We make handling equipment and sell it from a catalogue to small warehouses and workshops. Customers want goods brought to the packing bench, so we need a battery vehicle that drives itself under a rack, lifts it, carries it and sets it down, together with that rack.

1. Volume: 200 vehicles a year, each with one rack.
2. Load: 500 kg, as two cartons of about 330 x 600 x 410 mm side by side. Their common centre may lie 70 mm off the rack's middle.
3. Rack: no more than 900 x 900 mm on the floor. People load it by hand, so its deck is at most 450 mm up when it stands on its feet. Two people carry it empty: 35 kg at most.
4. It turns on the spot with its rack in a 1.3 m aisle.
5. It lifts the rack's feet at least 25 mm clear within 10 s, and holds the load without power.
6. Laden speed at least 1 m/s. Floors have sills of 5 mm and ramps of 3%.
7. Four hours' work on a charge; it recharges itself at a dock.
8. Dry indoor use, 5 to 40 °C, with carton dust.
9. People walk in the same aisles: ISO 3691-4 applies. No finger may get into the moving lift.
10. Vehicle and empty rack together: 165 kg at most, for delivery by tail lift.
11. A fitter reaches fuses and drive wheels from the side, without dismantling the lift.
12. Cost: 11,000 euros for parts and labour, and 12,000 euros for all tooling.

We have machining, sheet metal, welding and assembly shops. Regular suppliers cover castings, forgings, plastics, rubber, extrusions, springs, gears, woodwork, electronics, heat treatment and coating.

**Design reasoning**

**What the load asks**

The rack comes to about 29 kg: 9.6 m of single profile at 2 kg/m, 1.6 m of double at 3.3, and 5 kg of deck and fittings. With 500 kg of goods and 12.5 kg of moving lift parts, the lift raises 542 kg, or 5.3 kN.

The vehicle may pick a rack up 25 mm off centre. With the goods another 70 mm off, the common centre lies (500 x 95 + 29 x 25) / 529 = 91 mm from the lift's axis. That case sizes screws, pivots and wheels. Laden, everything weighs about 648 kg.

**Fitting under a low deck**

The lowered vehicle is 314 mm high. A gap of 28, a 40 mm bearer and a 6 mm board put the deck at 388. Between the rack's legs 718 mm is free, and the vehicle is 594 wide over its stop buttons.

The drive wheels sit on the lift's cross axis and steer by their speed difference. The rack so turns about its own middle and sweeps 1,136 mm, or 1,186 if it lies 25 off.

| Choice | Option | At the brief's limits | Verdict |
|---|---|---|---|
| Wheels | Sprung drive wheels, fixed casters | A stop on the brakes takes 800 N, so 1.6 kN of spring force at a grip of 0.5. The empty vehicle weighs 1.2 kN and would rise off its casters | out |
| | Two rockers and a front beam | Wheel load grows with the payload | chosen |
| Lift | Scissor, arms at 10° when low | 5.3 / tan 10° = 30 kN in its screw | out |
| | One central screw | 0.47 kN m of tilt; four 32 mm bushes would take edge forces of 3.7 kN each | out |
| | Four screws on one chain | 2.5 kN on the worst screw | chosen |

**Six wheels on three pivots**

Each rocker has a drive wheel in front and a caster behind; the front casters share a beam. Rocker pivots lie 130 mm behind the axle. The wheel runs 34 mm outside the middle of the 12 mm arm and the caster 36 inside it, so their twists nearly cancel.

With the load at its worst corner, one rocker pivot takes 3.4 kN, its wheel about 2.1 and its caster 1.6. The gearbox bearings are rated for 3 kN at 40 mm from the flange, where the wheel runs, and the caster for 200 kg. The arms swing 4° each way, which lifts a rear caster 12 mm. Rubber buffers cushion the end of that travel and horns on the arms stop it.

**Lifting straight with the load off centre**

Four Tr20 x 4 screws stand at ±130 and ±180 mm. The worst nut has 2.5 kN on about 1,000 mm² of thread, or 2.5 MPa. The lead angle is atan(4 / 18π) = 4°, below the 5.7° that a friction of 0.1 gives, so the screws hold by themselves; the motor's brake guards against creep under vibration. Four 20 mm posts take side loads.

The moving plate, column and disc are aluminium, about 10 kg. In steel they would be 20 kg heavier and bring the total to 168 kg, over the limit.

The rack rests on a 270 mm rubber-faced disc. Two bearers and two cross bearers cover its rim all round. At worst the load's centre is 43 mm inside the rubber's edge and about 250 above it, so the rack tips at 43/250 x 9.81 = 1.7 m/s². A scanner stop of 1.0 on a 3% ramp makes 1.3. An emergency stop on the brakes alone makes 2 x 1.5 x 20 / 0.075 / 648 = 1.2, plus about 0.3 of friction, which is close. With 250 kg of goods it makes 800 / 398 + 0.3 = 2.3, while the rack tips at 46/250 x 9.81 = 1.8. The disc must be wider; by how much has to be worked out from the brakes' highest torque, for lighter loads too, as they stop harder, and bearers, posts and cover opening move with it.

A skirt flush with the disc fills the cover's opening over the whole stroke, and felt wipes off dust.

**What each drive needs and gives**

| Axis | Needed | Given |
|---|---|---|
| Each wheel, on the ramp | 648 x 9.81 x (0.03 + 0.02 rolling) x 0.075 / 2 = 12 N m; 18 while starting at 0.25 m/s² | 1.27 x 20 x 0.9 = 22.9 N m rated, 60 peak |
| Lift | 5.3 kN | 11.3 kN at 35% screw and 90% chain efficiency |

All three use the same 400 W servo and 20:1 right-angle gearbox. At 150 rpm the 150 mm wheels give 1.18 m/s, and the screws 10 mm/s.

**Pieces at 200 a year**

Injection moulds for the covers would use up the tooling budget. The rear shell and the fascia are therefore vacuum-formed, and the side and front panels cut flat and bent hot.

| Pieces | Material | Process | What it asks of the shape |
|---|---|---|---|
| Base plate, side members, bulkhead | S235, 6 mm | laser, bend, weld | flanges start 0.5 high and are milled flat |
| Rockers, beam | S235, 12 mm | laser, weld | rocker bores finished after welding |
| Pivot pins, hubs | 42CrMo4 | turned | short, stepped |
| Pivot seats | 6061-T6 | milled | one shape for all six |
| Wheel core, tread | C45, TPU | turned, moulded on | twelve pockets key the tread |
| Bed | S235, 8 mm | laser, tapped | flat |
| Carriage | 6061-T6, 30 mm | routed | one set-up, but for a thread in its edge |
| Column, disc | 6061-T6 | turned | spigots centre them |
| Skirt | 5052-H32, 1.5 mm | spun | round, open below |
| Guide bushes | phosphor bronze | turned | head takes the lower stop |
| Rear shell, fascia | ABS | vacuum-formed, routed | rim trimmed level and routed upright |
| Side, front panels | ABS | cut flat, bent hot | curved one way only |
| Electronics trays | 5052-H32, 4 mm | laser, bend | carry driver heat away |
| Rack | 6063-T6 slot profile | sawn, drilled, tapped | no welding |
| Deck | plywood | routed | flat |

Bought: drives, casters, bearings, screws with nuts, chain, battery, sensors, rack fittings, and all electronics but the I/O board.

**People in the aisle**

A laser scanner looks out through a slot round the front. The rack's front posts end at deck height to leave its view open. From full speed the vehicle needs 1.18² / 2 = 0.70 m plus about 0.1 m of reaction. If that braking fails partway, the brakes stop it after 1.03 m at worst. With 0.3 m for a foot and the scanner's error this takes 1.33 of the 1.4 m field, so the stop has to be measured laden. It backs only to dock, at 0.05 m/s. Four sensors in the disc look for the bearers; if one loses its bearer, the wheels and the lift's rise stop.

**Cables**

Power runs along the right tray and signals along the left. Leads between them cross behind the battery in a duct, or over the bed. Motor leads are gripped at the bed and hang slack for the rockers. The disc's lead hangs in a loop for the stroke. There are no hoses.

**Assembly and service**

Weld the chassis, lower in the finished rockers and beam, then the lift, built aside on its bed. Electronics and harness follow and are tested before the covers go on. The disc and top cover come last.

With a side panel off, a window opens the fuses and terminals. The wheel comes out through a 160 mm arch, and its gearbox drops through the well.

**Check against the brief**

| Target | Verdict |
|---|---|
| 200 a year | met by process choice; no injection moulds for large covers |
| 500 kg, 70 mm off | on a level floor the gearboxes and casters are within their ratings: 2.1 kN of 3, and 1.6 of 1.96. The strength of chassis, arms, lift and rack isn't shown and has to be worked out, sills included. The rack's hold on the disc is missed: an emergency stop tips it at half load, and at full load comes to about 1.5 m/s² against 1.7. With the wider disc it has to be tested. One 250 kg carton alone can heel the rack onto its feet; the sensors then stop the vehicle and the lift's rise, but still let it set the rack down |
| Rack 900 x 900, deck 450, 35 kg | size and deck met: 806 x 800, 388. The weight is about 29 kg as drawn and up to 34 with the guard; as the bearers change too, it has to be weighed |
| Turn in 1.3 m | the rack fits: 1.19 m when 25 mm off centre. Missed with the scanner's fields as set: even the shortest, 200 mm long and 900 wide, sweeps 0.76 m from the middle, and the wall is at 0.65. Turning needs a smaller field of its own. Only 57 mm is left between the rack's corner and the wall, so the field's shape and the turning speed have to be worked out with the certified scanner |
| 25 mm clear in 10 s, held | met: 32 mm, 6 s, self-locking |
| 1 m/s | met: 1.18 |
| Sills, ramps | to be tested. A start against a 5 mm sill is missed with the load fully forward: the front casters carry 529 x 9.81 x 221 / 430 = 2.7 kN of rack and goods alone and need 0.63 of that, 1.7 kN, while the drive wheels push 1.6 at most, and less if they slip. Larger casters or a run-up must be worked out. Starting uphill at 0.5 m/s² with the load fully back needs 0.79; tipping is estimated at 0.94, a thin margin. Laden, it therefore starts at 0.25, which needs 0.54 and takes twice as long |
| 4 h, own charging | 4 h isn't shown for certain: 1,440 Wh at 300 W would reach a dock call at 25% after 3.6 h, so the call comes at 15%, after 1,440 x 0.85 / 300 = 4.1 h, with 20 minutes left to reach the dock before the vehicle parks at 8%. That is only 2% in hand, so the estimated 300 W has to be measured at work, and the battery sized for what it loses with age. Own charging is missed: the dock itself still has to be designed, and docking is to be tested |
| 5 to 40 °C, dust | to be tested; there is no fan |
| ISO 3691-4 | missed: the bumper is thin, so protection at speed rests on the scanner, which must be certified to performance level d. Such scanners are usually larger than the 60 mm one drawn, so mount, hood and slot must be fitted to it. A stop button at the rear alone couldn't be reached from both ends and both sides, so the front and each side have one too |
| No finger in the lift | met at the cover: 2 mm gap, closed by felt. Missed under a standing rack: the rising disc closes a 28 mm gap to the bearers, and only the reach of 265 mm under the deck keeps hands away. The rack needs a guard there, of 5 kg at most, that lets the vehicle in, leaves its stop buttons and scanner free and doesn't pinch as the rack comes down; its openings have to be worked out to ISO 13857 |
| 165 kg | estimated at 148 as drawn and 153 with the rack's guard; the wider disc adds to that, so it has to be weighed |
| Side access | met: behind the side panels, a 182 x 92 mm window for the fuses and a 160 mm arch for each 150 mm wheel |
| Cost, tooling | not costed, which must be done before release, with the certified scanner included; formed covers, one drive type and stock profile serve it |

**What holds up the release**

The model that follows doesn't have the wider disc, the rack's guard, the certified scanner, the field for turning, the answer to sills or the dock yet. It can't be released without them.

design.py (build123d, millimetres) builds the pieces and their assembly, and ends with product, the parts list, where each made piece names the folder of its shop programs. Its other words: bodies: what moves as one, the first standing still; joins: how the copies of a body hold; joints: a tree, each at 0 in the pose drawn; lifts_off: kept on by its weight, or free to be pulled out; stops: copies that meet at the end of a range; couples: gears, screws, belts and cables; followers: pushed along until they touch; rolls: how it runs on the floor; cables: drawn only; order: each copy with the way it comes from, and how far; show: about six seconds of the product at work; along: threaded on before the wire is fixed; bends: pressed aside as the other moves; carries: the load of its use; yearly: how many are made in a year; spec: the ratings, loads, sizes and flows of such a product; drives: what moves each axis; tools: tool points with their payload; unit: two parts of one bought reducer or screw. Part 1 of 4:

FILE: design.py
"""Under-ride lifting AGV, carrying its rack. +y is forward, +x its right; the origin lies on the floor between the drive wheels."""

import math
from functools import cache

from build123d import *


def sin(angle):
    return math.sin(math.radians(angle))


def cos(angle):
    return math.cos(math.radians(angle))


def four(x, y):
    return [(x, y), (-x, y), (-x, -y), (x, -y)]


def circle_of(d, count, first=0):
    return [(d / 2 * cos(first + 360 * k / count), d / 2 * sin(first + 360 * k / count)) for k in range(count)]


X, Y, Z = Vector(1, 0, 0), Vector(0, 1, 0), Vector(0, 0, 1)
SIDES = (1, -1)  # right, left
ON_FLOOR = (Align.CENTER, Align.CENTER, Align.MIN)
PITCH = {3: 0.5, 4: 0.7, 5: 0.8, 6: 1, 8: 1.25, 10: 1.5, 12: 1.75}
CLEAR = {3: 3.4, 4: 4.5, 5: 5.5, 6: 6.6, 8: 9, 10: 11, 12: 13.5}
SUNK_HEAD = 2.24  # ISO 10642: head over thread
EDGE_BREAK = 0.3  # the chamfer on cut edges that a hand meets: base plate, hatch, side frames, scanner hood and top cover

# ---- Body
BODY_W, BODY_L, END_R, CORNER_R = 580, 800, 700, 80
JOIN_FLAT = 4  # a short straight between bow and corner
SKIRT_Z, COVER_Z, RIM_GAP, SHELL_T = 22, 306, 0.5, 3
LEDGE_T = 1.5  # the end shells' rim under the top cover
EDGE_Z, EDGE_R, EDGE_TURN = 286, 20, 75  # the rounded top edge
SEAM_Y, SEAM_GAP = 268, 0.8
SLOT_Z0, SLOT_Z1, SLOT_TIP_Y, SLOT_SLANT = 178, 206, 170, 22
BAND_Z0, BAND_Z1, BAND_T, BAND_END, BUMPER_START, BUMPER_T = 38, 66, 2, 313, 326, 10
STRIP_T, STRIP_LEAD_X, LEAD_HOLE = 3, 124, 8  # the band at the rear is a flat switching strip; its lead passes through the shell behind it
NOTCH_W, PORT_W, PORT_H, PORT_Z, CUTTER_R = 156, 54, 14, 89, 3
LINER_DEEP, LINER_RIM = 8, 6  # the walls of the notch and of the docking window run on inward
FRONT_SONAR_X, FRONT_SONAR_Z, REAR_SONAR_X, REAR_SONAR_Z, SONAR_HOLE = (217, 72, -72, -217), 139, (186, -186), 110, 18.5
RECESS_D, RECESS_Y, RECESS_WALL = 26, 366.5, 4  # the rear sonars lie in round recesses, and look straight back
SONAR_L = 18
BUTTON_X, BUTTON_Z, BUTTON_HOLE = 254, 252, 22.5
WIFI_SCREW_X, WIFI_Z = 27, 237
LIGHT_FROM, LIGHT_TO, LIGHT_W = (147, 222), (277, 259), 10  # x and z of the slot's two ends
LENS_T, LENS_Z0, LENS_Z1, LENS_X, LENS_START = 2, 210, 272, 132, 296
SCREEN_W, SCREEN_H, SCREEN_Z, SCREEN_LAP = 140, 110, 200, 6
KEY_SWITCH_Y, KEY_SWITCH_Z = 240, 245  # on the left side, ahead of the rack's uprights and above its low rail, where the rack is open
SIDE_STOP_Y, FRONT_STOP_Z = 200, 265  # each side has a stop button, level with the key switch, and the fascia has one in its middle
PANEL_HOLE, TOP_ROW, LOW_ROW, MID_ROW = 5.5, 280, 30, 168  # oversize holes let the ABS grow
PANEL_SCREWS = [(s * y, z) for s in SIDES for y, z in ((86, TOP_ROW), (257, TOP_ROW), (86, LOW_ROW), (257, LOW_ROW), (257, MID_ROW))]
END_SCREW_Y = 277
REAR_ROWS, FRONT_ROWS, FASCIA_ROWS = (TOP_ROW, 198, 111, LOW_ROW), (MID_ROW, 97, LOW_ROW), (TOP_ROW, 218)
BUMPER_SCREW_X, BUMPER_LEAD_X = (200, 60, -60, -200), -100
COVER_T, COVER_INSET, GROOVE_W, GROOVE_DEEP = 4, 15.5, 3, 1
COVER_SCREWS = four(257, 138) + four(257, 276)
GROOVES = [[(-197, s * 377), (0, s * 205), (197, s * 377)] for s in SIDES] + [[(s * 280, -207), (s * 207, -143), (s * 207, 143), (s * 280, 207)] for s in SIDES]
DISC_D, DISC_T, DISC_GAP, DISC_PROUD, DISC_SCREWS = 270, 10, 2, 4, four(23, 23)
GRIP_T, GRIP_HOLE = 2, 19  # the disc's black face is rubber, so that the rack stays put in an emergency stop
CUP_T, CUP_R, CUP_H = 1.5, 3, 64  # a skirt, flush with the disc's rim, fills the cover's opening over the whole stroke

HALF_W, RIM_Z = BODY_W / 2, COVER_Z - RIM_GAP
CORNER_X, BOW_Y = HALF_W - CORNER_R, BODY_L / 2 - END_R
BOW_TURN = math.degrees(math.asin(CORNER_X / math.hypot(END_R - CORNER_R, JOIN_FLAT)) - math.atan2(JOIN_FLAT, END_R - CORNER_R))
CORNER_Y = BOW_Y + (END_R - CORNER_R) * cos(BOW_TURN) - JOIN_FLAT * sin(BOW_TURN)
# A station is a length along the outline, from the middle of the right side round the front.
CORNER_END = CORNER_Y + CORNER_R * math.radians(90 - BOW_TURN)
NOSE = CORNER_END + JOIN_FLAT + END_R * math.radians(BOW_TURN)
SEAM = SEAM_Y + SEAM_GAP / 2
BAND_Z = (BAND_Z0 + BAND_Z1) / 2

# ---- Running gear
WHEEL_D, WHEEL_W, WHEEL_X, TYRE_T = 150, 50, 240, 8
RIM_T, WEB_T, WHEEL_PILOT, WHEEL_SCREWS = 6, 8, 40, circle_of(60, 6, 30)
ANCHORS, ANCHOR_D, ANCHOR_DEEP = 12, 8, 4  # pockets in the rim, which the tread fills
HUB_FLANGE_D, HUB_FLANGE_T, HUB_NECK_D, HUB_L, CAP_D, CAP_T = 76, 10, 44, 38, 38, 5
CASTER_X, CASTER_Y, CASTER_H, CASTER_D, CASTER_TRAIL, CASTER_PLATE, CASTER_HOLE_D = 170, 300, 95, 65, 20, 84, 124
CASTER_SCREWS, CASTER_PLATE_T, PAD_T, PAD_LAP, PAD_REACH = four(32, 32), 5, 10, 27, 72
ARM_X, ARM_T, ARM_TOP, ARM_JAW, ARM_BELLY, ARM_NOSE = 206, 12, 125, 83, 60, 45
# The rockers' pivots are the chassis' rear tipping line: the front casters stay down as it starts up a 3% slope with the load at its rearmost.
PIVOT_Y, PIVOT_Z, ROCK, PIN_D, PIN_TIGHT, PIN_COLLAR_D, PIN_COLLAR_T = -130, 88, 4, 25, 0.04, 32, 2
BOSS_D, BOSS_NECK_D, BOSS_L = 40, 36, 52  # the beam's boss sets its bearings 70 apart: a 5 mm sill under one caster puts 2.9 kN on one, a 10 mm sill 3.9
FORK_W, FORK_LEAD = 37, 2  # a gearbox's seat is open below for its shaft: pushed 7 inward off its pilot, the gearbox drops out through the wheel well
PIVOT_BEARING, SEAT_GAP, SEAT_TIGHT = (20, 42, 12), 3, 0.02  # 6004; its seat, like the 6002's, is N7
SEAT_W, SEAT_T, SEAT_FOOT, SEAT_FOOT_T, SEAT_RELIEF = 60, 16, 40, 12, 34
SEAT_SCREWS, SEAT_DOWELS, DOWEL_D, DOWEL_L = [(SEAT_T + 14, s * 17) for s in SIDES], [(SEAT_T + 32, s * 22) for s in SIDES], 6, 20
BUFFER_D, BUFFER_H, BUFFER_ARM, ROCKER_BUFFER_ARM = 12, 12, 70, 60
HORN_ARM, TAIL_HORN_ARM, NOSE_HORN_ARM, HORN_R = 95, 80, 160, 6  # the buffers cushion the last 1 to 1.5 degrees; then a horn meets the bed, before a motor can touch
# Gearbox, frame 80: pilot 60, four M8 on a 90 circle, shaft 25 with a DIN 6885 key 8 x 7
GEAR_SIZE, GEAR_L, GEAR_PILOT, GEAR_CIRCLE, GEAR_RATIO = 80, 70, 60, 90, 20
GEAR_OFFSET, GEAR_INPUT_Z, GEAR_NECK = 10, -34, 84
MOTOR_DIP = 0.5  # a wheel's motor points so many degrees down, and its tail clears the bed as its rocker rises
GEAR_SCREWS, ROCKER_SCREWS = circle_of(GEAR_CIRCLE, 4, 45), circle_of(GEAR_CIRCLE, 4, 45 - MOTOR_DIP)
SHAFT_D, SHAFT_SHOULDER, SHAFT_END, SHAFT_KEY = 25, 14, 51, (8, 7, 28, 4)  # key: width, height, length, depth in the shaft
# Servo, flange 60: pilot 50, four M5 on a 70 circle, shaft 14
MOTOR_SIZE, MOTOR_L, MOTOR_FLANGE_T, MOTOR_SCREWS, MOTOR_PLUGS = 60, 138, 8, circle_of(70, 4, 45), (30, 50)
MOTOR_TORQUE, MOTOR_RPM, GEAR_YIELD = 1.27, 3000, 0.9
GUARD_T, GUARD_X0, GUARD_X1, GUARD_FLAT, GUARD_WING, GUARD_STAND, GUARD_SCREW_Y = 1.5, 188, 270, 40, 60, 12, 31

# ---- Chassis
BASE_Z, BASE_T, SHELL_GAP = 24, 6, 0.5
WELL_X, WELL_Y, WELL_L = 120, 14, 172  # open to the side, like the frame's arch: a wheel comes off behind its side panel, and its gearmotor downward
MOTOR_WELL_W, MOTOR_WELL_Y = 52, 150  # from here to the front caster: a wheel's motor dips into it as its rocker drops
HATCH, HATCH_Y, HATCH_T, HATCH_LAP = (110, 254), 77, 1.5, 15  # the lift's motor comes out downward
HATCH_SCREWS = [(s * 62, HATCH_Y + k * 115) for s in SIDES for k in (-1, 0, 1)]
BAR_W, BAR_T, BOLSTER_L, BEAM_PAD_L = 60, 20, 548, 176
MEMBER_X, MEMBER_T, MEMBER_R, MEMBER_FLANGE, MEMBER_END, MEMBER_TAIL_Z = 90, 6, 8, 36, 350, 55
MEMBER_SKIM = 0.5  # milled off both flanges after welding, so that the bed lies flat and its posts stay parallel
MEMBER_WINDOW, MEMBER_WINDOWS = (100, 44), [(0, 76), (130, 76)]
BED_Z, BED_T, BED_W, BED_L, TONGUE_W, TONGUE_END = 140, 8, 424, 436, 200, 315
BED_SCREWS = [(s * 66, y) for s in SIDES for y in (-185, -60, 60, 205)]
FRAME_T, FRAME_END, FRAME_TOP, FRAME_FLANGE, FRAME_TAB_Y, FRAME_TAB_W, FRAME_TAB = 4, 283, 291, 41, (170, -206), 56, 34
# y and z, from and to. The first lays all fuses and terminals open once the side panel is off.
FRAME_WINDOWS = [(-SEAM_Y, -86, 176, 268), (-242, -105, 70, 200), (-80, 80, 0, 160), (-70, 80, 130, 262), (100, 246, 52, 150), (105, 258, 228, 262)]
FRAME_SCREWS = [(266, y + k * 14) for y in FRAME_TAB_Y for k in SIDES]

# ---- Lift
STROKE, OVERRUN, LEAD, SCREW_D, JOURNAL_D = 60, 2, 4, 20, 15  # Tr20 x 4
JACKS, POSTS = four(130, 180), four(110, 110)
JACK_BEARING, THRUST_BEARING = (15, 32, 9), (15, 28, 9)  # 6002, 51102
TOP_JOURNAL_D, TOP_BUSH_D, TOP_FLANGE_D, TOP_FLANGE_T = 12, 14, 20, 1  # ISO 3547 flanged bush: with the 6002 it takes the chain's pull off the nut
HOUSING_PILOT, HOUSING_D, HOUSING_FLANGE_D, HOUSING_FLANGE_T, HOUSING_H, HOUSING_SINK = 38, 40, 70, 8, 21, 5
HOUSING_SCREWS, JACK_BEARING_UP, THRUST_UP, JACK_KEY = circle_of(55, 4, 45), -1, 14, (5, 5, 16, 3)
CHAIN_PITCH, ROLLER_D, TOOTH_W, LINK_H, TEETH, IDLER_TEETH, SPROCKET_L, SPROCKET_HUB = 9.525, 6.35, 5.3, 8.2, 17, 15, 20, 40  # ISO 606 06B-1
IDLER_Y, IDLER_W, IDLER_M = 182, 12, 10  # here a new chain of 180 links is taut; the slots take up two links more
TENSIONER, TENSIONER_AHEAD, TENSIONER_T, TENSIONER_SLOT, TENSIONER_SLOT_Y = (96, 76), 18, 12, 24, 26
TENSIONER_SCREWS = [(s * 33, IDLER_Y + 16) for s in SIDES]
NUT_D, NUT_L, NUT_FLANGE_D, NUT_FLANGE_T, NUT_SCREWS = 32, 36, 56, 8, circle_of(44, 4, 45)
NUT_PLAY, NUT_SINK_D, NUT_SINK = 0.3, 10, 7  # the thread's play is that of 7H/7e
CARRIAGE_LOW, CARRIAGE_T, CARRIAGE_EAR, CARRIAGE_WAIST = 203, 30, 35, (120, 130)
POST_D, POST_SINK, POST_THREAD, FOOT_D, FOOT_PILOT, FOOT_SINK = 20, 37, 18, 35, 16, 7
POST_WASHER = (8.4, 23, 4)  # DIN 6340
BUSH_D, BUSH_TIGHT, BUSH_HEAD_D, BUSH_HEAD_T = 25, 0.05, 32, 3  # the head lies under the carriage and takes the lower stop
BUSH_PLAY, GREASE_W, GREASE_DEEP = 0.18, 4, 0.6  # pressing in leaves 0.15 of play, enough for a tilt of 4.7 mrad
COLUMN_D, SPIGOT_D, SPIGOT_L, COLUMN_SCREWS = 100, 50, 3, circle_of(76, 6)
RING_T, RING_WAIST = 5, 156
SEAL_D, SEAL_BORE, SEAL_T = 292, DISC_D - 0.6, 3
FLAG_M, FLAG_D, FLAG_UP = 8, 13, 10  # the switches see the head of a steel screw in the carriage's edge
SWITCH_Y, SWITCH_GAP, SWITCH_T, SWITCH_SET, SWITCH_SCREWS = -162, 2, 3, 3, [(s * 20, -180) for s in SIDES]
SENSOR_M, SENSOR_L, SENSOR_SINK = 18, 35, 0.3  # M18 x 1; four in the disc look through its rubber at the rack's bearers

# ---- Electrics
BATTERY, BATTERY_GAP, STRAP_T, STRAP_W, SHOE_H = (184, 140, 240), 1.5, 3, 100, 50
SHOE_L, SHOE_TAB, SHOE_TAB_Z = 120, 17, 14  # two tabs keep the pack off the charging block
BATTERY_PAD, PAD_SQUEEZE = (90, 110, 8), 2.4
STRAP_SCREWS = [(x, -203) for x in (-35, 0, 35)]
BLOCK, BLOCK_Y, BLOCK_SCREW_X, CONTACT, CONTACT_X, CONTACT_SCREW_X, BLOCK_SINK = (150, 25, 15), -379, 10, (44, 25, 18), 42, 13, 9.5
TRAY_X, TRAY_T, TRAY_EDGE, TRAY_Y0, TRAY_Y1, TRAY_TOP, TRAY_SCREW_X, TRAY_SCREW_Y = 177, 4, 211, -280, 150, 298, 197, (-170, -80, 120)
GEAR_Z, RAIL_Z = 234, 222  # the heights of what hangs on the trays, and of their top-hat rails
# A bridge from tray to tray carries the harness round the battery, in a duct that is open to the rear.
BRIDGE_T, BRIDGE_H, BRIDGE_Z, BRIDGE_X, BRIDGE_Y = 2, 60, 174, 100, (-367, -262, -232)
BRIDGE_SCREWS, DUCT, DUCT_WALL, DUCT_MOUTH, DUCT_SLOTS = [(-244, 168), (-244, 194)], (180, BRIDGE_H, 15), 1.2, 30, 9
DRIVER, DRIVER_Y, DRIVER_SCREW, THERMAL_T = (76, 118, 34), (110, 28, -54), 54, 1  # right wheel, left wheel, lift
COMPUTER, COMPUTER_Y, COMPUTER_SCREWS = (116, 118, 40), 88, four(45, 54)
BOARD, BOARD_Y, BOARD_SCREWS, BOARD_STAND = (100, 100, 1.6), -28, four(45, 45), 8
BOARD_PLUGS = {"supply": (28, 40), "bus": (-29, 40), "front sonars": (-12, 40), "rear sonars": (8, 40), "lights": (-30, -40), "speaker": (-19, -40),
               "docking": (-6, -40), "upper switch": (8, -40), "lower switch": (22, -40), "safety": (41, -20)}  # JST XH, upright; the supply's is a VH
RAIL_L, RAIL_Y, RAIL_SCREW = 174, -180, 70  # EN 60715 top-hat rail 35 x 7.5
MODULE_H, MODULE_DEEP, MODULE_SHOULDER = 90, 62, 46
RELAY_H, RELAY_DEEP = 125, 90  # the safety relay and its speed monitor have the tall, shallow housing
MODULE_GAP = 0.2
MODULE_ROWS = {1: {"Control fuse": 18, "Main fuse": 27, "Precharge relay": 18, "Contactor": 36, "Terminal block": 52, "Brake relay": 18},  # widths, from the rear
               -1: {"Converter 24 V": 70, "Converter 12 V": 35, "Safety relay": 46, "Speed monitor": 22.5}}
FUSE, FUSE_SINK, FUSE_X = (5, 19, 18), 10, (-16, 0, 16)  # ISO 8820-3 blade fuses, in the terminal block's face
SCANNER_Y, SCANNER_SIZE, SCANNER_R, SCANNER_HEAD, SCANNER_SCREWS = 352, 60, 5, 48, four(22, 22)
MOUNT_W, MOUNT_T, MOUNT_Y0, MOUNT_Y1, MOUNT_POCKET, MOUNT_SCREWS = 70, 6, 262, 387, 1, [(s * 22, y) for s in SIDES for y in (272, 302)]
HOOD_T, HOOD_Y, HOOD_TURN, HOOD_FLANGE, HOOD_WALL, HOOD_SCREW_AT = 1.5, 316, 29, 20, (30, 318), (60, 225)
SPEAKER_AT, SPEAKER_SCREWS = (-130, 310), four(24, 24)
BAFFLE, BAFFLE_Y = (50, 14, 28), 308.5  # shuts the gap between the hood's walls
# A plate under each front corner of the bed grips the two cables that flex with the rocker.
RELIEF_T, RELIEF_X, RELIEF_Y, RELIEF_SCREWS = 3, (199, 276), (193, 240), [(206, 199), (206, 211)]
MOTOR_LEAD, ENCODER_LEAD, GROMMET_D = (262, 215), (235, 225), 12

# ---- Rack; its heights count from its feet
RACK, PROFILE, SLOT_W, SLOT_LIP, SLOT_ROOM, SLOT_DEEP, CORE_D = 800, 40, 8.2, 4.3, 20, 12, 6.8  # 40 x 40, slot 8
LOW_RAIL_Z, DECK_Z, RACK_TOP, BOARD_T, CAP_H = 45, 342, 528, 6, 3
UPRIGHT_Y, RACK_FOOT_Y, PAD_Z, PAD_H = (-138, 102), 374, 222, 52
# Two bearers and two cross bearers make a square that covers the disc's rim all round. The centre of rack and load may lie 100 from the disc's middle;
# further out the rack heels onto its feet, and the rack sensors stop the vehicle.
BEARER_Y, DECK_SCREWS_X, KEY_HOLE = 115, 220, 7
BRACKET, BRACKET_W, BRACKET_T, BRACKET_HOLE = 35, 28, 5, 21
CARTON, CARTON_AT = (328, 600, 408), [(-137, 50), (193, 50)]

# ---- Sizes that follow
AXLE_Z, FLOOR_Z = WHEEL_D / 2, BASE_Z + BASE_T
BAR_TOP, BED_TOP = FLOOR_Z + BAR_T, BED_Z + BED_T
GEAR_X, HUB_X = ARM_X - ARM_T / 2, ARM_X - ARM_T / 2 + SHAFT_SHOULDER
SEAT_OFF, BEAM_SEAT_OFF = ARM_T / 2 + SEAT_GAP, BOSS_L / 2 + SEAT_GAP
MODULES = {name: (side, RAIL_Y + (sum(widths[:k]) - sum(widths[k + 1:])) / 2, row[name])  # side, y, width
           for side, row in MODULE_ROWS.items() for widths in [[wide + MODULE_GAP for wide in row.values()]] for k, name in enumerate(row)}
RACK_SENSORS = circle_of(2 * BEARER_Y, 4, 180)
FRAME_X = HALF_W - SHELL_T
INNER_W = FRAME_X - FRAME_T - 1.5  # clear of the shell screws' tips
CHAIN_Z = BED_TOP + THRUST_UP + THRUST_BEARING[2]
CARRIAGE_Z = CARRIAGE_LOW + STROKE
DISC_TOP = COVER_Z + COVER_T + DISC_PROUD + STROKE
DISC_Z = DISC_TOP - GRIP_T - DISC_T
COLUMN_L = DISC_Z - CUP_T - CARRIAGE_Z - CARRIAGE_T
FOOT_TOP, RING_Z = CARRIAGE_LOW - BUSH_HEAD_T - OVERRUN, CARRIAGE_Z + CARRIAGE_T + OVERRUN
DRIVE_SPROCKET_L = CHAIN_Z + TOOTH_W - BED_Z - SHAFT_SHOULDER
POST_L = RING_Z - FOOT_TOP + POST_SINK
BATTERY_Y = -BED_L / 2 - STRAP_T - BATTERY_GAP - BATTERY[1] / 2
BATTERY_Z = FLOOR_Z + STRAP_T
STRAP_Z = BATTERY_Z + BATTERY[2] + BATTERY_PAD[2] - PAD_SQUEEZE
GUARD_Z = BED_TOP + TRAY_T + GUARD_STAND
SCAN_FLOOR_Z = SLOT_Z0 - 2
RACK_UP = DISC_TOP - DECK_Z
CROSS_L = 2 * BEARER_Y - PROFILE
POST_X, SPAN, LOW_RAIL_TOP = (RACK - PROFILE) / 2, RACK - 2 * PROFILE, LOW_RAIL_Z + 2 * PROFILE
BUFFERS = [(s * ARM_X, PIVOT_Y + k * ROCKER_BUFFER_ARM) for s in SIDES for k in SIDES] + [(s * BUFFER_ARM, CASTER_Y) for s in SIDES]
CASTERS = [(CASTER_X, -CASTER_Y), (-CASTER_X, -CASTER_Y), (CASTER_X, CASTER_Y), (-CASTER_X, CASTER_Y)]


# ---- Frames and features that many pieces use


def facing(point, out, across=None):
    """A place whose z points along out, and whose x along across."""
    return Plane(origin=point, x_dir=across, z_dir=out).location


def level(points, z):
    return [(x, y, z) for x, y in points]


def drill(points, along, d, depth, mode=Mode.SUBTRACT):
    with Locations(*[facing(p, along) for p in points]):
        Cylinder(d / 2, depth, align=ON_FLOOR, mode=mode)


def stub(points, along, d, length):
    drill(points, along, d, length, Mode.ADD)


def blind_tap(points, along, m, depth):
    drill(points, along, m, depth)
    drill(points, along, round(m - PITCH[m] + 0.01, 1), depth + 3 * PITCH[m])


def countersink(points, m):
    drill(points, -Z, CLEAR[m], 3 * m)
    with Locations(*[facing(p, -Z) for p in points]):
        Cone(SUNK_HEAD * m / 2, 0, SUNK_HEAD * m / 2, align=ON_FLOOR, mode=Mode.SUBTRACT)


def outline(points, radius=0):
    """A face with these corners, all rounded alike."""
    with BuildSketch() as sketch:
        face = Face(Wire.make_polygon(points))
        add(face if face.normal_at().Z > 0 else -face)
        if radius:
            fillet(sketch.vertices(), radius)
    return sketch.sketch


def half_section(points):
    """The section of a round piece, from (diameter, z) corners."""
    return Plane.XZ * outline([(d / 2, z) for d, z in points])


def folded(points, t, r):
    """The section of a bent sheet, t thick with inside radius r, about the middle line through points."""
    with BuildSketch() as sketch:
        with BuildLine():
            FilletPolyline(*points, radius=r + t / 2)
        trace(line_width=t)
    face = sketch.sketch.clean().face()
    return face if face.normal_at().Z > 0 else -face


def rim(station, inset=0):
    """The point of the body's outline at a station, and the way that the wall faces there."""
    s, side = (station, 1) if station <= NOSE else (2 * NOSE - station, -1)
    if s <= CORNER_Y:
        turn, point = 90, Vector(HALF_W, s)
    elif s <= CORNER_END + JOIN_FLAT:
        turn = 90 - math.degrees((min(s, CORNER_END) - CORNER_Y) / CORNER_R)
        point = Vector(CORNER_X + CORNER_R * sin(turn), CORNER_Y + CORNER_R * cos(turn)) + Vector(-cos(turn), sin(turn)) * max(s - CORNER_END, 0)
    else:
        turn = math.degrees((NOSE - s) / END_R)
        point = Vector(END_R * sin(turn), BOW_Y + END_R * cos(turn))
    out = Vector(side * sin(turn), cos(turn))
    return Vector(side * point.X, point.Y) - out * inset, out


def across(station):
    return 2 * NOSE - station


def station_at(x):
    if abs(x) <= END_R * sin(BOW_TURN):
        return NOSE - END_R * math.asin(x / END_R)
    station = CORNER_Y + CORNER_R * math.acos((abs(x) - CORNER_X) / CORNER_R)
    return station if x > 0 else across(station)


def on_skin(station, z, inset=0):
    """A place on the wall: z points out, y up."""
    point, out = rim(station, inset)
    return facing(point + Z * z, out, Z.cross(out))


def rim_line(start, end, inset=0):
    joins = [CORNER_Y, CORNER_END, CORNER_END + JOIN_FLAT]
    stations = [start, *sorted(s for s in joins + [across(j) for j in joins] if start < s < end), end]
    edges = []
    for a, b in zip(stations, stations[1:]):
        (p, first), (q, _), (r, last) = rim(a, inset), rim((a + b) / 2, inset), rim(b, inset)
        edges.append(Edge.make_line(p, r) if (first - last).length < 1e-6 else Edge.make_three_point_arc(p, q, r))
    return edges


def band(start, end, outer, inner, z=0):
    """A strip along the outline, between two insets."""
    ends = [Edge.make_line(rim(s, outer)[0], rim(s, inner)[0]) for s in (start, end)]
    return Pos(0, 0, z) * Face(Wire([*rim_line(start, end, outer), *rim_line(start, end, inner), *ends]))


def plan(inset):
    front = rim_line(0, across(0), inset)
    face = Face(Wire([*front, *[edge.rotate(Axis.Z, 180) for edge in front]])).clean()
    return face if face.normal_at().Z > 0 else -face


def edge_line(inset, z0, z1):
    """The wall's section in x and z: up the side, round the top edge, and on up to z1."""
    centre, r = Vector(HALF_W - EDGE_R, EDGE_Z), EDGE_R - inset
    a, b, c = (centre + Vector(cos(turn), sin(turn)) * r for turn in (0, EDGE_TURN / 2, EDGE_TURN))
    tip = c + Vector(-sin(EDGE_TURN), cos(EDGE_TURN)) * ((z1 - c.Y) / cos(EDGE_TURN))
    return [Edge.make_line((a.X, z0), a), Edge.make_three_point_arc(a, b, c), Edge.make_line(c, tip)]


def wall_section(z0, y, formed=True):
    """A formed shell's rim is trimmed level and routed upright; a bent panel's is cut square."""
    outer, inner = edge_line(0, z0, RIM_Z), edge_line(SHELL_T, z0, RIM_Z - (LEDGE_T if formed else SHELL_T * sin(EDGE_TURN)))
    tip = inner[2] @ 1
    ends = [Edge.make_line(outer[0] @ 0, inner[0] @ 0), *Wire.make_polygon([outer[2] @ 1, *[(tip.X, RIM_Z)] * formed, tip], close=False).edges()]
    return Plane.XZ.offset(-y) * Face(Wire([*outer, *inner, *ends]))


def pierce(places, d):
    """Holes square through the shell's wall."""
    with Locations(*places):
        Cylinder(d / 2, 4 * SHELL_T, mode=Mode.SUBTRACT)


def end_screws(rows):
    return [on_skin(s, z) for s in (END_SCREW_Y, across(END_SCREW_Y)) for z in rows]


def hood_point(side, along, ahead=0):
    """A point by the slanted back wall of the scanner slot."""
    return (side * (along * cos(HOOD_TURN) + ahead * sin(HOOD_TURN)), HOOD_Y - along * sin(HOOD_TURN) + ahead * cos(HOOD_TURN))


HOOD_SCREWS = [hood_point(s, along, -12) for s in SIDES for along in HOOD_SCREW_AT]
FRONT_SONARS = [on_skin(station_at(x), FRONT_SONAR_Z) for x in FRONT_SONAR_X]
REAR_SONARS = [facing((x, RECESS_Y, REAR_SONAR_Z), Y, -X) for x in REAR_SONAR_X]
STRIP_LEADS = [on_skin(station_at(s * STRIP_LEAD_X), BAND_Z) for s in SIDES]
BUTTONS = [on_skin(station_at(-s * BUTTON_X), BUTTON_Z) for s in SIDES]
KEY_SWITCH = facing((-HALF_W, KEY_SWITCH_Y, KEY_SWITCH_Z), -X, -Y)
STOPS = [facing((s * HALF_W, SIDE_STOP_Y, KEY_SWITCH_Z), X * s, Y * s) for s in SIDES] + [on_skin(NOSE, FRONT_STOP_Z)]  # right, left, front
WIFI_SCREWS = [on_skin(station_at(s * WIFI_SCREW_X), WIFI_Z) for s in SIDES]
BUMPER_SCREWS = [on_skin(station_at(x), BAND_Z) for x in BUMPER_SCREW_X]


# ---- Shells and covers. The rear pieces are drawn facing +y and are turned round when placed.


def light_slot():
    (x0, z0), (x1, z1) = LIGHT_FROM, LIGHT_TO
    with BuildSketch() as sketch:
        SlotCenterPoint(((x0 + x1) / 2, (z0 + z1) / 2), (x1, z1), LIGHT_W)
    return sketch.sketch


def rear_openings():
    with BuildSketch() as sketch:
        with Locations((0, SKIRT_Z)):
            RectangleRounded(NOTCH_W, 2 * (BAND_Z1 - SKIRT_Z), CUTTER_R)
        with Locations((0, PORT_Z)):
            RectangleRounded(PORT_W, PORT_H, CUTTER_R)
    return sketch.sketch


@cache
def make_rear_shell():
    with BuildPart() as part:
        sweep(wall_section(SKIRT_Z, SEAM), Wire(rim_line(SEAM, across(SEAM))))
        extrude(Plane.XZ.offset(-CORNER_Y) * rear_openings(), BODY_L / 2, dir=Y, mode=Mode.SUBTRACT)
        drill([place.position for place in REAR_SONARS], Y, RECESS_D, BODY_L / 2 - RECESS_Y)
        pierce(STRIP_LEADS, LEAD_HOLE)
        pierce(BUTTONS, BUTTON_HOLE)
        pierce(WIFI_SCREWS, CLEAR[4])
        pierce(end_screws(REAR_ROWS), PANEL_HOLE)
    return part.part


@cache
def make_sonar_cup():
    """The floor and wall of a rear sonar's recess; its rim follows the shell."""
    x = REAR_SONAR_X[0]
    with BuildPart() as part:
        stub([(x, RECESS_Y - SHELL_T, 0)], Y, RECESS_D + 2 * RECESS_WALL, RECESS_D)
        extrude(plan(SHELL_T), RECESS_D, both=True, mode=Mode.INTERSECT)
        drill([(x, RECESS_Y, 0)], Y, RECESS_D, RECESS_D)
        drill([(x, RECESS_Y, 0)], -Y, SONAR_HOLE, SHELL_T)
    return part.part


@cache
def make_dock_liner():
    notch, port, foot, lintel, top = NOTCH_W / 2 + LINER_RIM, PORT_W / 2 + LINER_RIM, FLOOR_Z + 1, BAND_Z1 + LINER_RIM, PORT_Z + PORT_H / 2 + LINER_RIM
    side = [(notch, foot), (notch, lintel), (port, lintel), (port, top)]
    with BuildPart() as part:
        extrude(band(NOSE - NOTCH_W, NOSE + NOTCH_W, SHELL_T, SHELL_T + LINER_DEEP), 2 * top, dir=Z)
        extrude(Plane.XZ * outline(side + [(-x, z) for x, z in reversed(side)], 2), BODY_L, dir=Y, mode=Mode.INTERSECT)
        extrude(Plane.XZ * rear_openings(), BODY_L, dir=Y, mode=Mode.SUBTRACT)
    return part.part


@cache
def make_fascia():
    with BuildPart() as part:
        sweep(wall_section(SLOT_Z1, SEAM), Wire(rim_line(SEAM, NOSE)))
        extrude(Plane.XZ.offset(-CORNER_Y) * light_slot(), BODY_L / 2, dir=Y, mode=Mode.SUBTRACT)
        pierce([on_skin(END_SCREW_Y, z) for z in FASCIA_ROWS], PANEL_HOLE)
        mirror(about=Plane.YZ)
        pierce(STOPS[2:], BUTTON_HOLE)
    return part.part


@cache
def make_front_panel():
    with BuildPart() as part:
        extrude(band(SEAM, across(SEAM), 0, SHELL_T, SKIRT_Z), SLOT_Z0 - SKIRT_Z, dir=Z)
        pierce(FRONT_SONARS, SONAR_HOLE)
        pierce(end_screws(FRONT_ROWS), PANEL_HOLE)
        pierce(BUMPER_SCREWS, CLEAR[4])
        pierce([on_skin(station_at(BUMPER_LEAD_X), BAND_Z)], LEAD_HOLE)  # the safety edge's lead
    return part.part


@cache
def make_right_panel():
    half = SEAM - SEAM_GAP
    with BuildPart() as part:
        extrude(wall_section(SKIRT_Z, -half, formed=False), 2 * half, dir=Y)
        slot = outline([(SLOT_TIP_Y, SLOT_Z0), (SEAM, SLOT_Z0), (SEAM, SLOT_Z1), (SLOT_TIP_Y + SLOT_SLANT, SLOT_Z1)])
        extrude(Plane.YZ * slot, HALF_W + 1, mode=Mode.SUBTRACT)
        pierce([on_skin(y, z) for y, z in PANEL_SCREWS], PANEL_HOLE)
        pierce(STOPS[:1], BUTTON_HOLE)
    return part.part


@cache
def make_left_panel():
    with BuildPart() as part:
        add(mirror(make_right_panel(), Plane.YZ, mode=Mode.PRIVATE))
        with BuildSketch(Plane.YZ):
            with Locations((0, SCREEN_Z)):
                RectangleRounded(SCREEN_W - 2 * SCREEN_LAP, SCREEN_H - 2 * SCREEN_LAP, 1)
        extrude(amount=-HALF_W - 1, mode=Mode.SUBTRACT)
        pierce([KEY_SWITCH], BUTTON_HOLE)
    return part.part


@cache
def make_top_cover():
    with BuildPart() as part:
        extrude(plan(COVER_INSET), COVER_T)
        drill([(0, 0, 0)], Z, DISC_D + 2 * DISC_GAP, COVER_T)
        with BuildSketch(Plane.XY.offset(COVER_T)):
            for line in GROOVES:
                for a, b in zip(line, line[1:]):
                    SlotCenterPoint(((a[0] + b[0]) / 2, (a[1] + b[1]) / 2), b, GROOVE_W)
        extrude(amount=-GROOVE_DEEP, mode=Mode.SUBTRACT)
        countersink(level(COVER_SCREWS, COVER_T), 4)
    return part.part


def rub_strip(start, end, t=BAND_T):
    with BuildPart() as part:
        extrude(band(start, end, -t, 0), (BAND_Z1 - BAND_Z0) / 2, both=True)
    return part.part


@cache
def make_side_strip():
    return rub_strip(SEAM_GAP - SEAM, SEAM - SEAM_GAP)


@cache
def make_rear_strip():
    return rub_strip(SEAM, station_at(NOTCH_W / 2), STRIP_T)


@cache
def make_front_strip():
    return rub_strip(SEAM, BAND_END)


@cache
def make_light_lens():
    with BuildPart() as part:
        extrude(band(LENS_START, station_at(LENS_X), SHELL_T, SHELL_T + LENS_T), (LENS_Z1 - LENS_Z0) / 2, both=True)
    return part.part


@cache
def make_right_frame():
    t, mid = FRAME_T, FRAME_X - FRAME_T / 2
    tab_top = FLOOR_Z + 2 * t
    with BuildPart() as part:
        section = folded([(mid, SKIRT_Z), (mid, FRAME_TOP - t / 2), (FRAME_X - FRAME_FLANGE, FRAME_TOP - t / 2)], t, t)
        extrude(Plane.XZ * section, FRAME_END, both=True)
        with BuildSketch(Plane.YZ.offset(FRAME_X)):
            for y0, y1, z0, z1 in FRAME_WINDOWS:
                with Locations(((y0 + y1) / 2, (z0 + z1) / 2)):
                    RectangleRounded(y1 - y0, z1 - z0, 12)
            with Locations((FRAME_END, (SLOT_Z0 + SLOT_Z1) / 2)):
                RectangleRounded(2 * (FRAME_END - SLOT_TIP_Y + 4), SLOT_Z1 - SLOT_Z0, 4)
            with Locations(*[(y, SKIRT_Z) for y in FRAME_TAB_Y]):
                RectangleRounded(FRAME_TAB_W + 2 * t, 2 * (tab_top + t - SKIRT_Z), 1)
        extrude(amount=-t, mode=Mode.SUBTRACT)
        tab = folded([(mid, tab_top + t), (mid, FLOOR_Z + t / 2), (FRAME_X - FRAME_TAB, FLOOR_Z + t / 2)], t, t)
        for y in FRAME_TAB_Y:
            extrude(Plane.XZ.offset(-y) * tab, FRAME_TAB_W / 2, both=True)
        drill(level(FRAME_SCREWS, FLOOR_Z), Z, CLEAR[6] + 1, t)
        ends = [(-END_SCREW_Y, z) for z in REAR_ROWS] + [(END_SCREW_Y, z) for z in FRONT_ROWS + FASCIA_ROWS]
        drill([(FRAME_X, y, z) for y, z in PANEL_SCREWS + ends], -X, 4, t)
        drill([(x, y, FRAME_TOP) for x, y in COVER_SCREWS if x > 0], -Z, 4, t)
        drill(level(FRAME_SCREWS, FRAME_TOP), -Z, 12, t)  # for the driver
    return part.part


@cache
def make_left_frame():
    return mirror(make_right_frame(), Plane.YZ, mode=Mode.PRIVATE)


def slot_plate(ahead):
    """The plan of the scanner slot, back to a line that lies so far ahead of its back wall."""
    with BuildSketch() as sketch:
        add(plan(SHELL_T + SHELL_GAP))
        back = [hood_point(-1, BODY_W, ahead), (0, HOOD_Y + ahead / cos(HOOD_TURN)), hood_point(1, BODY_W, ahead)]
        add(outline([*back, (BODY_W, BODY_L), (-BODY_W, BODY_L)]), mode=Mode.INTERSECT)
        Rectangle(2 * INNER_W, 2 * BODY_L, mode=Mode.INTERSECT)
    return sketch.sketch


@cache
def make_scanner_floor():
    with BuildPart() as part:
        extrude(slot_plate(-HOOD_FLANGE), HOOD_T, dir=Z)
        with BuildSketch():
            with Locations((0, SCANNER_Y)):
                RectangleRounded(SCANNER_SIZE + 3, SCANNER_SIZE + 3, SCANNER_R)
        extrude(amount=HOOD_T, mode=Mode.SUBTRACT)
        drill(level(HOOD_SCREWS, 0), Z, CLEAR[4] + 0.5, HOOD_T)
    return part.part


@cache
def make_scanner_hood():
    t, high = HOOD_T, SLOT_Z1 - SCAN_FLOOR_Z - HOOD_T
    with BuildPart() as part:
        extrude(Pos(0, 0, high) * slot_plate(t), t, dir=Z)
        wall = folded([(-HOOD_FLANGE, t / 2), (-t / 2, t / 2), (-t / 2, high + t / 2), (2 * t, high + t / 2)], t, t)
        for side in SIDES:
            ahead = Vector(side * sin(HOOD_TURN), cos(HOOD_TURN))
            start, end = (Vector(hood_point(side, along)) for along in HOOD_WALL)
            extrude(Plane(origin=start, x_dir=ahead, z_dir=ahead.cross(Z)) * wall, (end - start).length, dir=end - start)
        drill(level(HOOD_SCREWS, 0), Z, CLEAR[4] + 0.5, t)
        drill([(0, SCANNER_Y, high)], Z, SCANNER_HEAD + 4, t)
        at = Vector(*SPEAKER_AT, high)
        drill([at + Vector(p) for p in SPEAKER_SCREWS], Z, CLEAR[4], t)
        drill([at + Vector(p) for p in [(0, 0), *circle_of(24, 6)]], Z, 8, t)
    return part.part


# ---- Chassis


@cache
def make_base_plate():
    with BuildPart() as part:
        with BuildSketch():
            add(plan(SHELL_T + SHELL_GAP))
            Rectangle(2 * INNER_W, BODY_L, mode=Mode.INTERSECT)
            with Locations(*CASTERS):
                Circle(CASTER_HOLE_D / 2, mode=Mode.SUBTRACT)
            with Locations(*[(s * HALF_W, WELL_Y) for s in SIDES]):
                RectangleRounded(2 * (HALF_W - WELL_X), WELL_L, 10, mode=Mode.SUBTRACT)
            with Locations(*[(s * (GEAR_X + GEAR_INPUT_Z), (MOTOR_WELL_Y + CASTER_Y) / 2) for s in SIDES]):
                RectangleRounded(MOTOR_WELL_W, CASTER_Y - MOTOR_WELL_Y, 10, mode=Mode.SUBTRACT)
            with Locations((0, HATCH_Y)):
                RectangleRounded(*HATCH, 10, mode=Mode.SUBTRACT)
        extrude(amount=BASE_T)
        drill([(s * x, y, 0) for s in SIDES for x, y in FRAME_SCREWS], Z, 6, BASE_T)
        drill([(s * BLOCK_SCREW_X, BLOCK_Y, 0) for s in SIDES], Z, 5, BASE_T)
        drill(level(HATCH_SCREWS, 0), Z, 4, BASE_T)
    return part.part


@cache
def make_floor_hatch():
    with BuildPart() as part:
        with BuildSketch():
            with Locations((0, HATCH_Y)):
                RectangleRounded(HATCH[0] + 2 * HATCH_LAP, HATCH[1] + 2 * HATCH_LAP, 12)
        extrude(amount=HATCH_T)
        drill(level(HATCH_SCREWS, 0), Z, CLEAR[4] + 0.5, HATCH_T)
    return part.part


def seat_bar(length, pivots, off):
    """Flat bar 60 x 20 along x, tapped for a pair of seats at each pivot. Only the outer seat is dowelled: the inner one follows the pin."""
    with BuildPart() as part:
        Box(length, BAR_W, BAR_T, align=ON_FLOOR)
        drill([(p + s * (off + x), y, BAR_T) for p in pivots for s in SIDES for x, y in SEAT_SCREWS], -Z, 10, BAR_T)
        drill([(p + math.copysign(off + x, p), y, BAR_T) for p in pivots for x, y in SEAT_DOWELS], -Z, DOWEL_D, BAR_T)
    return part.part


@cache
def make_bolster():
    return seat_bar(BOLSTER_L, (ARM_X, -ARM_X), SEAT_OFF)


@cache
def make_beam_pad():
    return seat_bar(BEAM_PAD_L, (0,), BEAM_SEAT_OFF)


@cache
def make_right_member(skimmed=True):
    t, half, mid, top = MEMBER_T, BED_L / 2, MEMBER_X - MEMBER_T / 2, BED_Z + MEMBER_SKIM
    knee = BED_Z - t - MEMBER_R
    with BuildPart() as part:
        extrude(Plane.XZ * folded([(mid, FLOOR_Z), (mid, top - t / 2), (MEMBER_X - MEMBER_FLANGE, top - t / 2)], t, MEMBER_R), half, both=True)
        tail = outline([(half, FLOOR_Z), (MEMBER_END, FLOOR_Z), (MEMBER_END, MEMBER_TAIL_Z - 10), (CASTER_Y, MEMBER_TAIL_Z), (half + 40, MEMBER_TAIL_Z), (half, knee - 30)])
        extrude(Plane.YZ.offset(MEMBER_X) * tail, -t)
        with BuildSketch(Plane.YZ.offset(MEMBER_X)):
            with Locations((PIVOT_Y, FLOOR_Z)):
                Rectangle(BAR_W + 0.6, 2 * BAR_T)
            with Locations(*MEMBER_WINDOWS):
                SlotOverall(*MEMBER_WINDOW)
        extrude(amount=-t, mode=Mode.SUBTRACT)
        drill([(x, y, top) for x, y in BED_SCREWS if x > 0], -Z, 6, t)
        if skimmed:
            split(bisect_by=Plane.XY.offset(BED_Z), keep=Keep.BOTTOM)
    return part.part


@cache
def make_left_member(skimmed=True):
    return mirror(make_right_member(skimmed), Plane.YZ, mode=Mode.PRIVATE)


@cache
def make_bulkhead():
    high = BED_Z - MEMBER_T - MEMBER_R - FLOOR_Z - 4
    with BuildPart() as part:
        with BuildSketch():
            with Locations((0, high / 2)):
                Rectangle(2 * (MEMBER_X - MEMBER_T), high)
                SlotOverall(110, 44, mode=Mode.SUBTRACT)
        extrude(amount=MEMBER_T)
    return part.part


@cache
def make_battery_shoe():
    t, x = STRAP_T, BATTERY[0] / 2 + BATTERY_GAP + STRAP_T / 2
    with BuildPart() as part:
        extrude(Plane.XZ * folded([(-x, SHOE_H), (-x, t / 2), (x, t / 2), (x, SHOE_H)], t, t), SHOE_L / 2, both=True)
        back = -BATTERY[1] / 2 - BATTERY_GAP - t / 2
        for s in SIDES:
            extrude(Pos(0, 0, SHOE_TAB_Z) * folded([(s * x, 0), (s * x, back), (s * (x - SHOE_TAB), back)], t, t), SHOE_H - SHOE_TAB_Z, dir=Z)
    return part.part


@cache
def make_battery_strap():
    t = STRAP_T
    front, back, top = -BED_L / 2 - t / 2, BATTERY_Y - BATTERY[1] / 2 - BATTERY_GAP - t / 2, STRAP_Z + t / 2
    with BuildPart() as part:
        section = folded([(STRAP_SCREWS[0][1] + 9, BED_TOP + t / 2), (front, BED_TOP + t / 2), (front, top), (back, top), (back, top - 25)], t, t)
        extrude(Plane.YZ * section, STRAP_W / 2, both=True)
        drill(level(STRAP_SCREWS, BED_TOP), Z, CLEAR[5], t)
    return part.part


# ---- Running gear


def pad_slot(end, way):
    """The fork in an arm's end that takes a caster pad."""
    return outline([(end, CASTER_H), (end + way * PAD_LAP, CASTER_H), (end + way * PAD_LAP, CASTER_H + PAD_T + 0.2), (end, CASTER_H + PAD_T + 0.2)])


def horns(pivot, arms):
    """Each reaches the bed as the arm comes to the end of its swing."""
    with BuildSketch() as sketch:
        for arm in arms:
            tip = PIVOT_Z + (BED_Z - HORN_R - PIVOT_Z - abs(arm) * sin(ROCK)) / cos(ROCK)
            SlotCenterPoint((pivot + arm, tip - HORN_R), (pivot + arm, tip), 2 * HORN_R)
    return sketch.sketch


@cache
def make_rocker(stock=0):
    """Drawn flat: x is forward, y is up. Its two bores are smaller by stock until they are finished."""
    end, chin = PAD_REACH - PAD_LAP - CASTER_Y, AXLE_Z - ARM_NOSE
    prong = [(FORK_W / 2 + FORK_LEAD, chin), (FORK_W / 2, chin + FORK_LEAD), (FORK_W / 2, AXLE_Z)]
    with BuildPart() as part:
        corners = [(ARM_NOSE, chin), (ARM_NOSE, ARM_TOP), (end, ARM_TOP), (end, ARM_JAW), (PIVOT_Y - 40, ARM_BELLY), (PIVOT_Y + 35, ARM_BELLY), (-ARM_NOSE, chin)]
        extrude(outline(corners, 6), ARM_T / 2, both=True)
        extrude(horns(PIVOT_Y, (-TAIL_HORN_ARM, NOSE_HORN_ARM)), ARM_T / 2, both=True)
        extrude(pad_slot(end, 1), ARM_T, both=True, mode=Mode.SUBTRACT)
        extrude(outline(prong + [(-u, v) for u, v in reversed(prong)]), ARM_T, both=True, mode=Mode.SUBTRACT)
        drill([(0, AXLE_Z, ARM_T / 2)], -Z, GEAR_PILOT + 0.04 - stock, ARM_T)
        drill([(x, AXLE_Z + y, ARM_T / 2) for x, y in ROCKER_SCREWS], -Z, CLEAR[8], ARM_T)
        drill([(PIVOT_Y, PIVOT_Z, ARM_T / 2)], -Z, PIN_D - stock, ARM_T)
    return part.part


@cache
def make_caster_beam():
    end = CASTER_X - PAD_REACH + PAD_LAP
    with BuildPart() as part:
        extrude(outline([(end, ARM_JAW), (end, ARM_TOP), (-end, ARM_TOP), (-end, ARM_JAW), (-35, ARM_BELLY), (35, ARM_BELLY)], 6), ARM_T / 2, both=True)
        extrude(horns(0, (-HORN_ARM, HORN_ARM)), ARM_T / 2, both=True)
        for side in SIDES:
            extrude(pad_slot(side * end, -side), ARM_T, both=True, mode=Mode.SUBTRACT)
        drill([(0, PIVOT_Z, ARM_T / 2)], -Z, BOSS_NECK_D + 0.3, ARM_T)
    return part.part


def boss_section():
    """Its neck goes through the beam up to the shoulder, and it is welded on both sides."""
    end, arm = BOSS_L / 2, ARM_T / 2
    return [(PIN_D + 1, end), (BOSS_NECK_D - 2, end), (BOSS_NECK_D, end - 1), (BOSS_NECK_D, -arm), (BOSS_D, -arm), (BOSS_D, 1 - end), (BOSS_D - 2, -end),
            (PIN_D + 1, -end), (PIN_D, 0.5 - end), (PIN_D, end - 0.5)]


@cache
def make_beam_boss():
    return turned(boss_section())


def caster_pad(arm):
    """The plate over a caster; its tongue points to +y, and lies so far to the side as the arm does."""
    half = CASTER_PLATE / 2 + 2
    right = max(half, arm + 18)
    with BuildPart() as part:
        extrude(outline([(-half, -half), (right, -half), (right, half), (arm + 18, PAD_REACH), (arm - 18, PAD_REACH), (-half, half)], 6), PAD_T)
        drill(level(CASTER_SCREWS, 0), Z, 8, PAD_T)
    return part.part


@cache
def make_rocker_pad():
    return caster_pad(ARM_X - CASTER_X)


@cache
def make_beam_end_pad():
    return caster_pad(0)

def pin_section(grip=ARM_T):
    bore, _, wide = PIVOT_BEARING
    arm, off = grip / 2, grip / 2 + SEAT_GAP
    end, d = off + wide, PIN_D + PIN_TIGHT
    journal = bore + 0.01  # k5
    return [(0, end), (journal - 1, end), (journal, end - 0.5), (journal, off), (d - 1, off), (d, off - 1), (d, -arm),
            (PIN_COLLAR_D, -arm), (PIN_COLLAR_D, -arm - PIN_COLLAR_T), (PIN_D, -arm - PIN_COLLAR_T), (PIN_D, -off),
            (journal, -off), (journal, 0.5 - end), (journal - 1, -end), (0, -end)]


def turned(section):
    with BuildPart() as part:
        revolve(half_section(section), Axis.Z)
    return part.part


@cache
def make_pivot_pin():
    return turned(pin_section())


@cache
def make_beam_pin():
    return turned(pin_section(BOSS_L))


@cache
def make_pivot_seat():
    """Its face toward the arm is x = 0; it stands on z = 0."""
    high, (_, d, wide) = PIVOT_Z - BAR_TOP, PIVOT_BEARING
    with BuildPart() as part:
        Box(SEAT_T + SEAT_FOOT, SEAT_W, SEAT_FOOT_T, align=(Align.MIN, Align.CENTER, Align.MIN))
        Box(SEAT_T, SEAT_W, high + SEAT_W / 2, align=(Align.MIN, Align.CENTER, Align.MIN))
        drill([(0, 0, high)], X, d - SEAT_TIGHT, wide)
        drill([(0, 0, high)], X, SEAT_RELIEF, SEAT_T)
        with Locations(facing((0, 0, high), X)):
            Cone(d / 2 + 0.5, d / 2 - 0.5, 1, align=ON_FLOOR, mode=Mode.SUBTRACT)
        drill(level(SEAT_SCREWS, 0), Z, CLEAR[10], SEAT_FOOT_T)
        drill(level(SEAT_DOWELS, 0), Z, DOWEL_D + 0.03, SEAT_FOOT_T)
    return part.part


def hub_section():
    web = WHEEL_X - WEB_T / 2 - HUB_X
    pilot, bore = WHEEL_PILOT - 0.03, SHAFT_D + 0.02
    return [(bore + 1, HUB_L), (pilot - 1, HUB_L), (pilot, HUB_L - 0.5), (pilot, web), (HUB_FLANGE_D - 1, web), (HUB_FLANGE_D, web - 0.5),
            (HUB_FLANGE_D, web - HUB_FLANGE_T), (HUB_NECK_D, web - HUB_FLANGE_T), (HUB_NECK_D, 0.5), (HUB_NECK_D - 1, 0), (bore + 1, 0), (bore, 0.5), (bore, HUB_L - 0.5)]


def keyway(d, key, length):
    """A hub's keyway toward +x, to DIN 6885."""
    wide, high, _, deep = key
    Box(d / 2 + high - deep + 0.3, wide, length, align=(Align.MIN, Align.CENTER, Align.MIN), mode=Mode.SUBTRACT)


@cache
def make_wheel_hub():
    with BuildPart() as part:
        revolve(half_section(hub_section()), Axis.Z)
        keyway(SHAFT_D, SHAFT_KEY, HUB_L)
        drill(level(WHEEL_SCREWS, WHEEL_X - WEB_T / 2 - HUB_X), -Z, 6, HUB_FLANGE_T)
    return part.part


def washer_section(bore, d, t):
    return [(bore, t), (d - 1, t), (d, t - 0.5), (d, 0), (bore, 0)]


def cap_section():
    return washer_section(CLEAR[8], CAP_D, CAP_T)


@cache
def make_hub_cap():
    return turned(cap_section())


def core_section():
    d, half, web = WHEEL_D - 2 * TYRE_T, WHEEL_W / 2, WEB_T / 2
    inside = d - 2 * RIM_T
    side = [(WHEEL_PILOT, web - 0.8), (WHEEL_PILOT + 1.6, web), (inside - 4, web), (inside, web + 2), (inside, half), (d, half)]
    return side + [(d, -z) for d, z in reversed(side)]


ANCHOR_PLACES = [facing((x, y, 0), (-x, -y, 0)) for x, y in circle_of(WHEEL_D - 2 * TYRE_T, ANCHORS)]
ANCHOR_TIP = ANCHOR_DEEP + 0.3 * ANCHOR_D


def anchors(mode):
    """Drilled pockets round the core's rim, and the tread's studs in them."""
    pocket = turned([(0, -1), (ANCHOR_D, -1), (ANCHOR_D, ANCHOR_DEEP), (0, ANCHOR_TIP)])
    with Locations(*ANCHOR_PLACES):
        add(pocket, mode=mode)


@cache
def make_wheel_core():
    with BuildPart() as part:
        revolve(half_section(core_section()), Axis.Z)
        anchors(Mode.SUBTRACT)
        drill(level(WHEEL_SCREWS, WEB_T / 2), -Z, CLEAR[6], WEB_T)
    return part.part


@cache
def make_tyre():
    """Crowned a little, so that it leaves its mould and rolls on its middle. It is bonded to the primed core; its studs alone bear the peak torque at 2.3 MPa."""
    r, half = WHEEL_D / 2, WHEEL_W / 2
    with BuildPart() as part:
        with BuildSketch(Plane.XZ):
            with BuildLine():
                Polyline((r - 1.5, half - 2), (r - 3.5, half), (r - TYRE_T, half), (r - TYRE_T, -half), (r - 3.5, -half), (r - 1.5, 2 - half))
                ThreePointArc((r - 1.5, 2 - half), (r, 0), (r - 1.5, half - 2))
            make_face()
        revolve(axis=Axis.Z)
        anchors(Mode.ADD)
    return part.part


@cache
def make_wheel_guard():
    t, knee = GUARD_T, GUARD_FLAT + GUARD_WING * cos(45)
    x = GEAR_X + ARM_T + 2
    with BuildPart() as part:
        section = folded([(-knee, t / 2 - GUARD_WING * sin(45)), (-GUARD_FLAT, t / 2), (GUARD_FLAT, t / 2), (knee, t / 2 - GUARD_WING * sin(45))], t, t)
        extrude(Plane.YZ.offset(x) * section, GUARD_X1 - x)
        with Locations((GUARD_X0, 0, 0)):
            Box(x - GUARD_X0, 2 * GUARD_FLAT - 4, t, align=(Align.MIN, Align.CENTER, Align.MIN))
        drill([(TRAY_SCREW_X, s * GUARD_SCREW_Y, 0) for s in SIDES], Z, CLEAR[4], t)
    return part.part


# ---- Lift


def round_each(centres, pattern):
    return [(x + u, y + v) for x, y in centres for u, v in pattern]


TRAY_SCREWS = [(s * TRAY_SCREW_X, y) for s in SIDES for y in TRAY_SCREW_Y]
GUARD_SCREWS = [(s * TRAY_SCREW_X, k * GUARD_SCREW_Y) for s in SIDES for k in SIDES]
RELIEF_HOLES = [(s * x, y) for s in SIDES for x, y in RELIEF_SCREWS]


@cache
def make_bed():
    x, y, tongue = BED_W / 2, BED_L / 2, TONGUE_W / 2
    with BuildPart() as part:
        with BuildSketch():
            add(outline([(x, -y), (x, y), (tongue, y), (tongue, TONGUE_END), (-tongue, TONGUE_END), (-tongue, y), (-x, y), (-x, -y)], 6))
            with Locations(*[(s * 132, 0) for s in SIDES]):
                RectangleRounded(64, 150, 15, mode=Mode.SUBTRACT)
            with Locations((0, -105), (0, 105)):
                RectangleRounded(80, 90, 15, mode=Mode.SUBTRACT)
        extrude(amount=BED_T)
        for points, d in (([(0, 0)], GEAR_PILOT + 0.3), (GEAR_SCREWS, CLEAR[8]), (BED_SCREWS, CLEAR[6] + 0.4), (JACKS, HOUSING_PILOT + 0.4), (POSTS, FOOT_PILOT + 0.4),
                          (TENSIONER_SCREWS, 8), (round_each(JACKS, HOUSING_SCREWS), 6), (TRAY_SCREWS + STRAP_SCREWS + SWITCH_SCREWS + MOUNT_SCREWS, 5),
                          (BUFFERS + GUARD_SCREWS + HOOD_SCREWS + RELIEF_HOLES, 4)):
            drill(level(points, 0), Z, d, BED_T)
    return part.part


def housing_section():
    """z = 0 is the face that sits on the bed."""
    seat, thrust, roof = JACK_BEARING[1] - SEAT_TIGHT, THRUST_BEARING[1] + 0.2, JACK_BEARING_UP + JACK_BEARING[2]
    return [(thrust + 1, HOUSING_H), (HOUSING_D - 1, HOUSING_H), (HOUSING_D, HOUSING_H - 0.5), (HOUSING_D, HOUSING_FLANGE_T), (HOUSING_FLANGE_D - 1, HOUSING_FLANGE_T),
            (HOUSING_FLANGE_D, HOUSING_FLANGE_T - 0.5), (HOUSING_FLANGE_D, 0), (HOUSING_PILOT, 0), (HOUSING_PILOT, 0.5 - HOUSING_SINK), (HOUSING_PILOT - 1, -HOUSING_SINK),
            (seat + 1, -HOUSING_SINK), (seat, 0.5 - HOUSING_SINK), (seat, roof), (seat - 4, roof), (seat - 4, roof + 1), (18, roof + 1), (18, THRUST_UP), (thrust, THRUST_UP), (thrust, HOUSING_H - 0.5)]
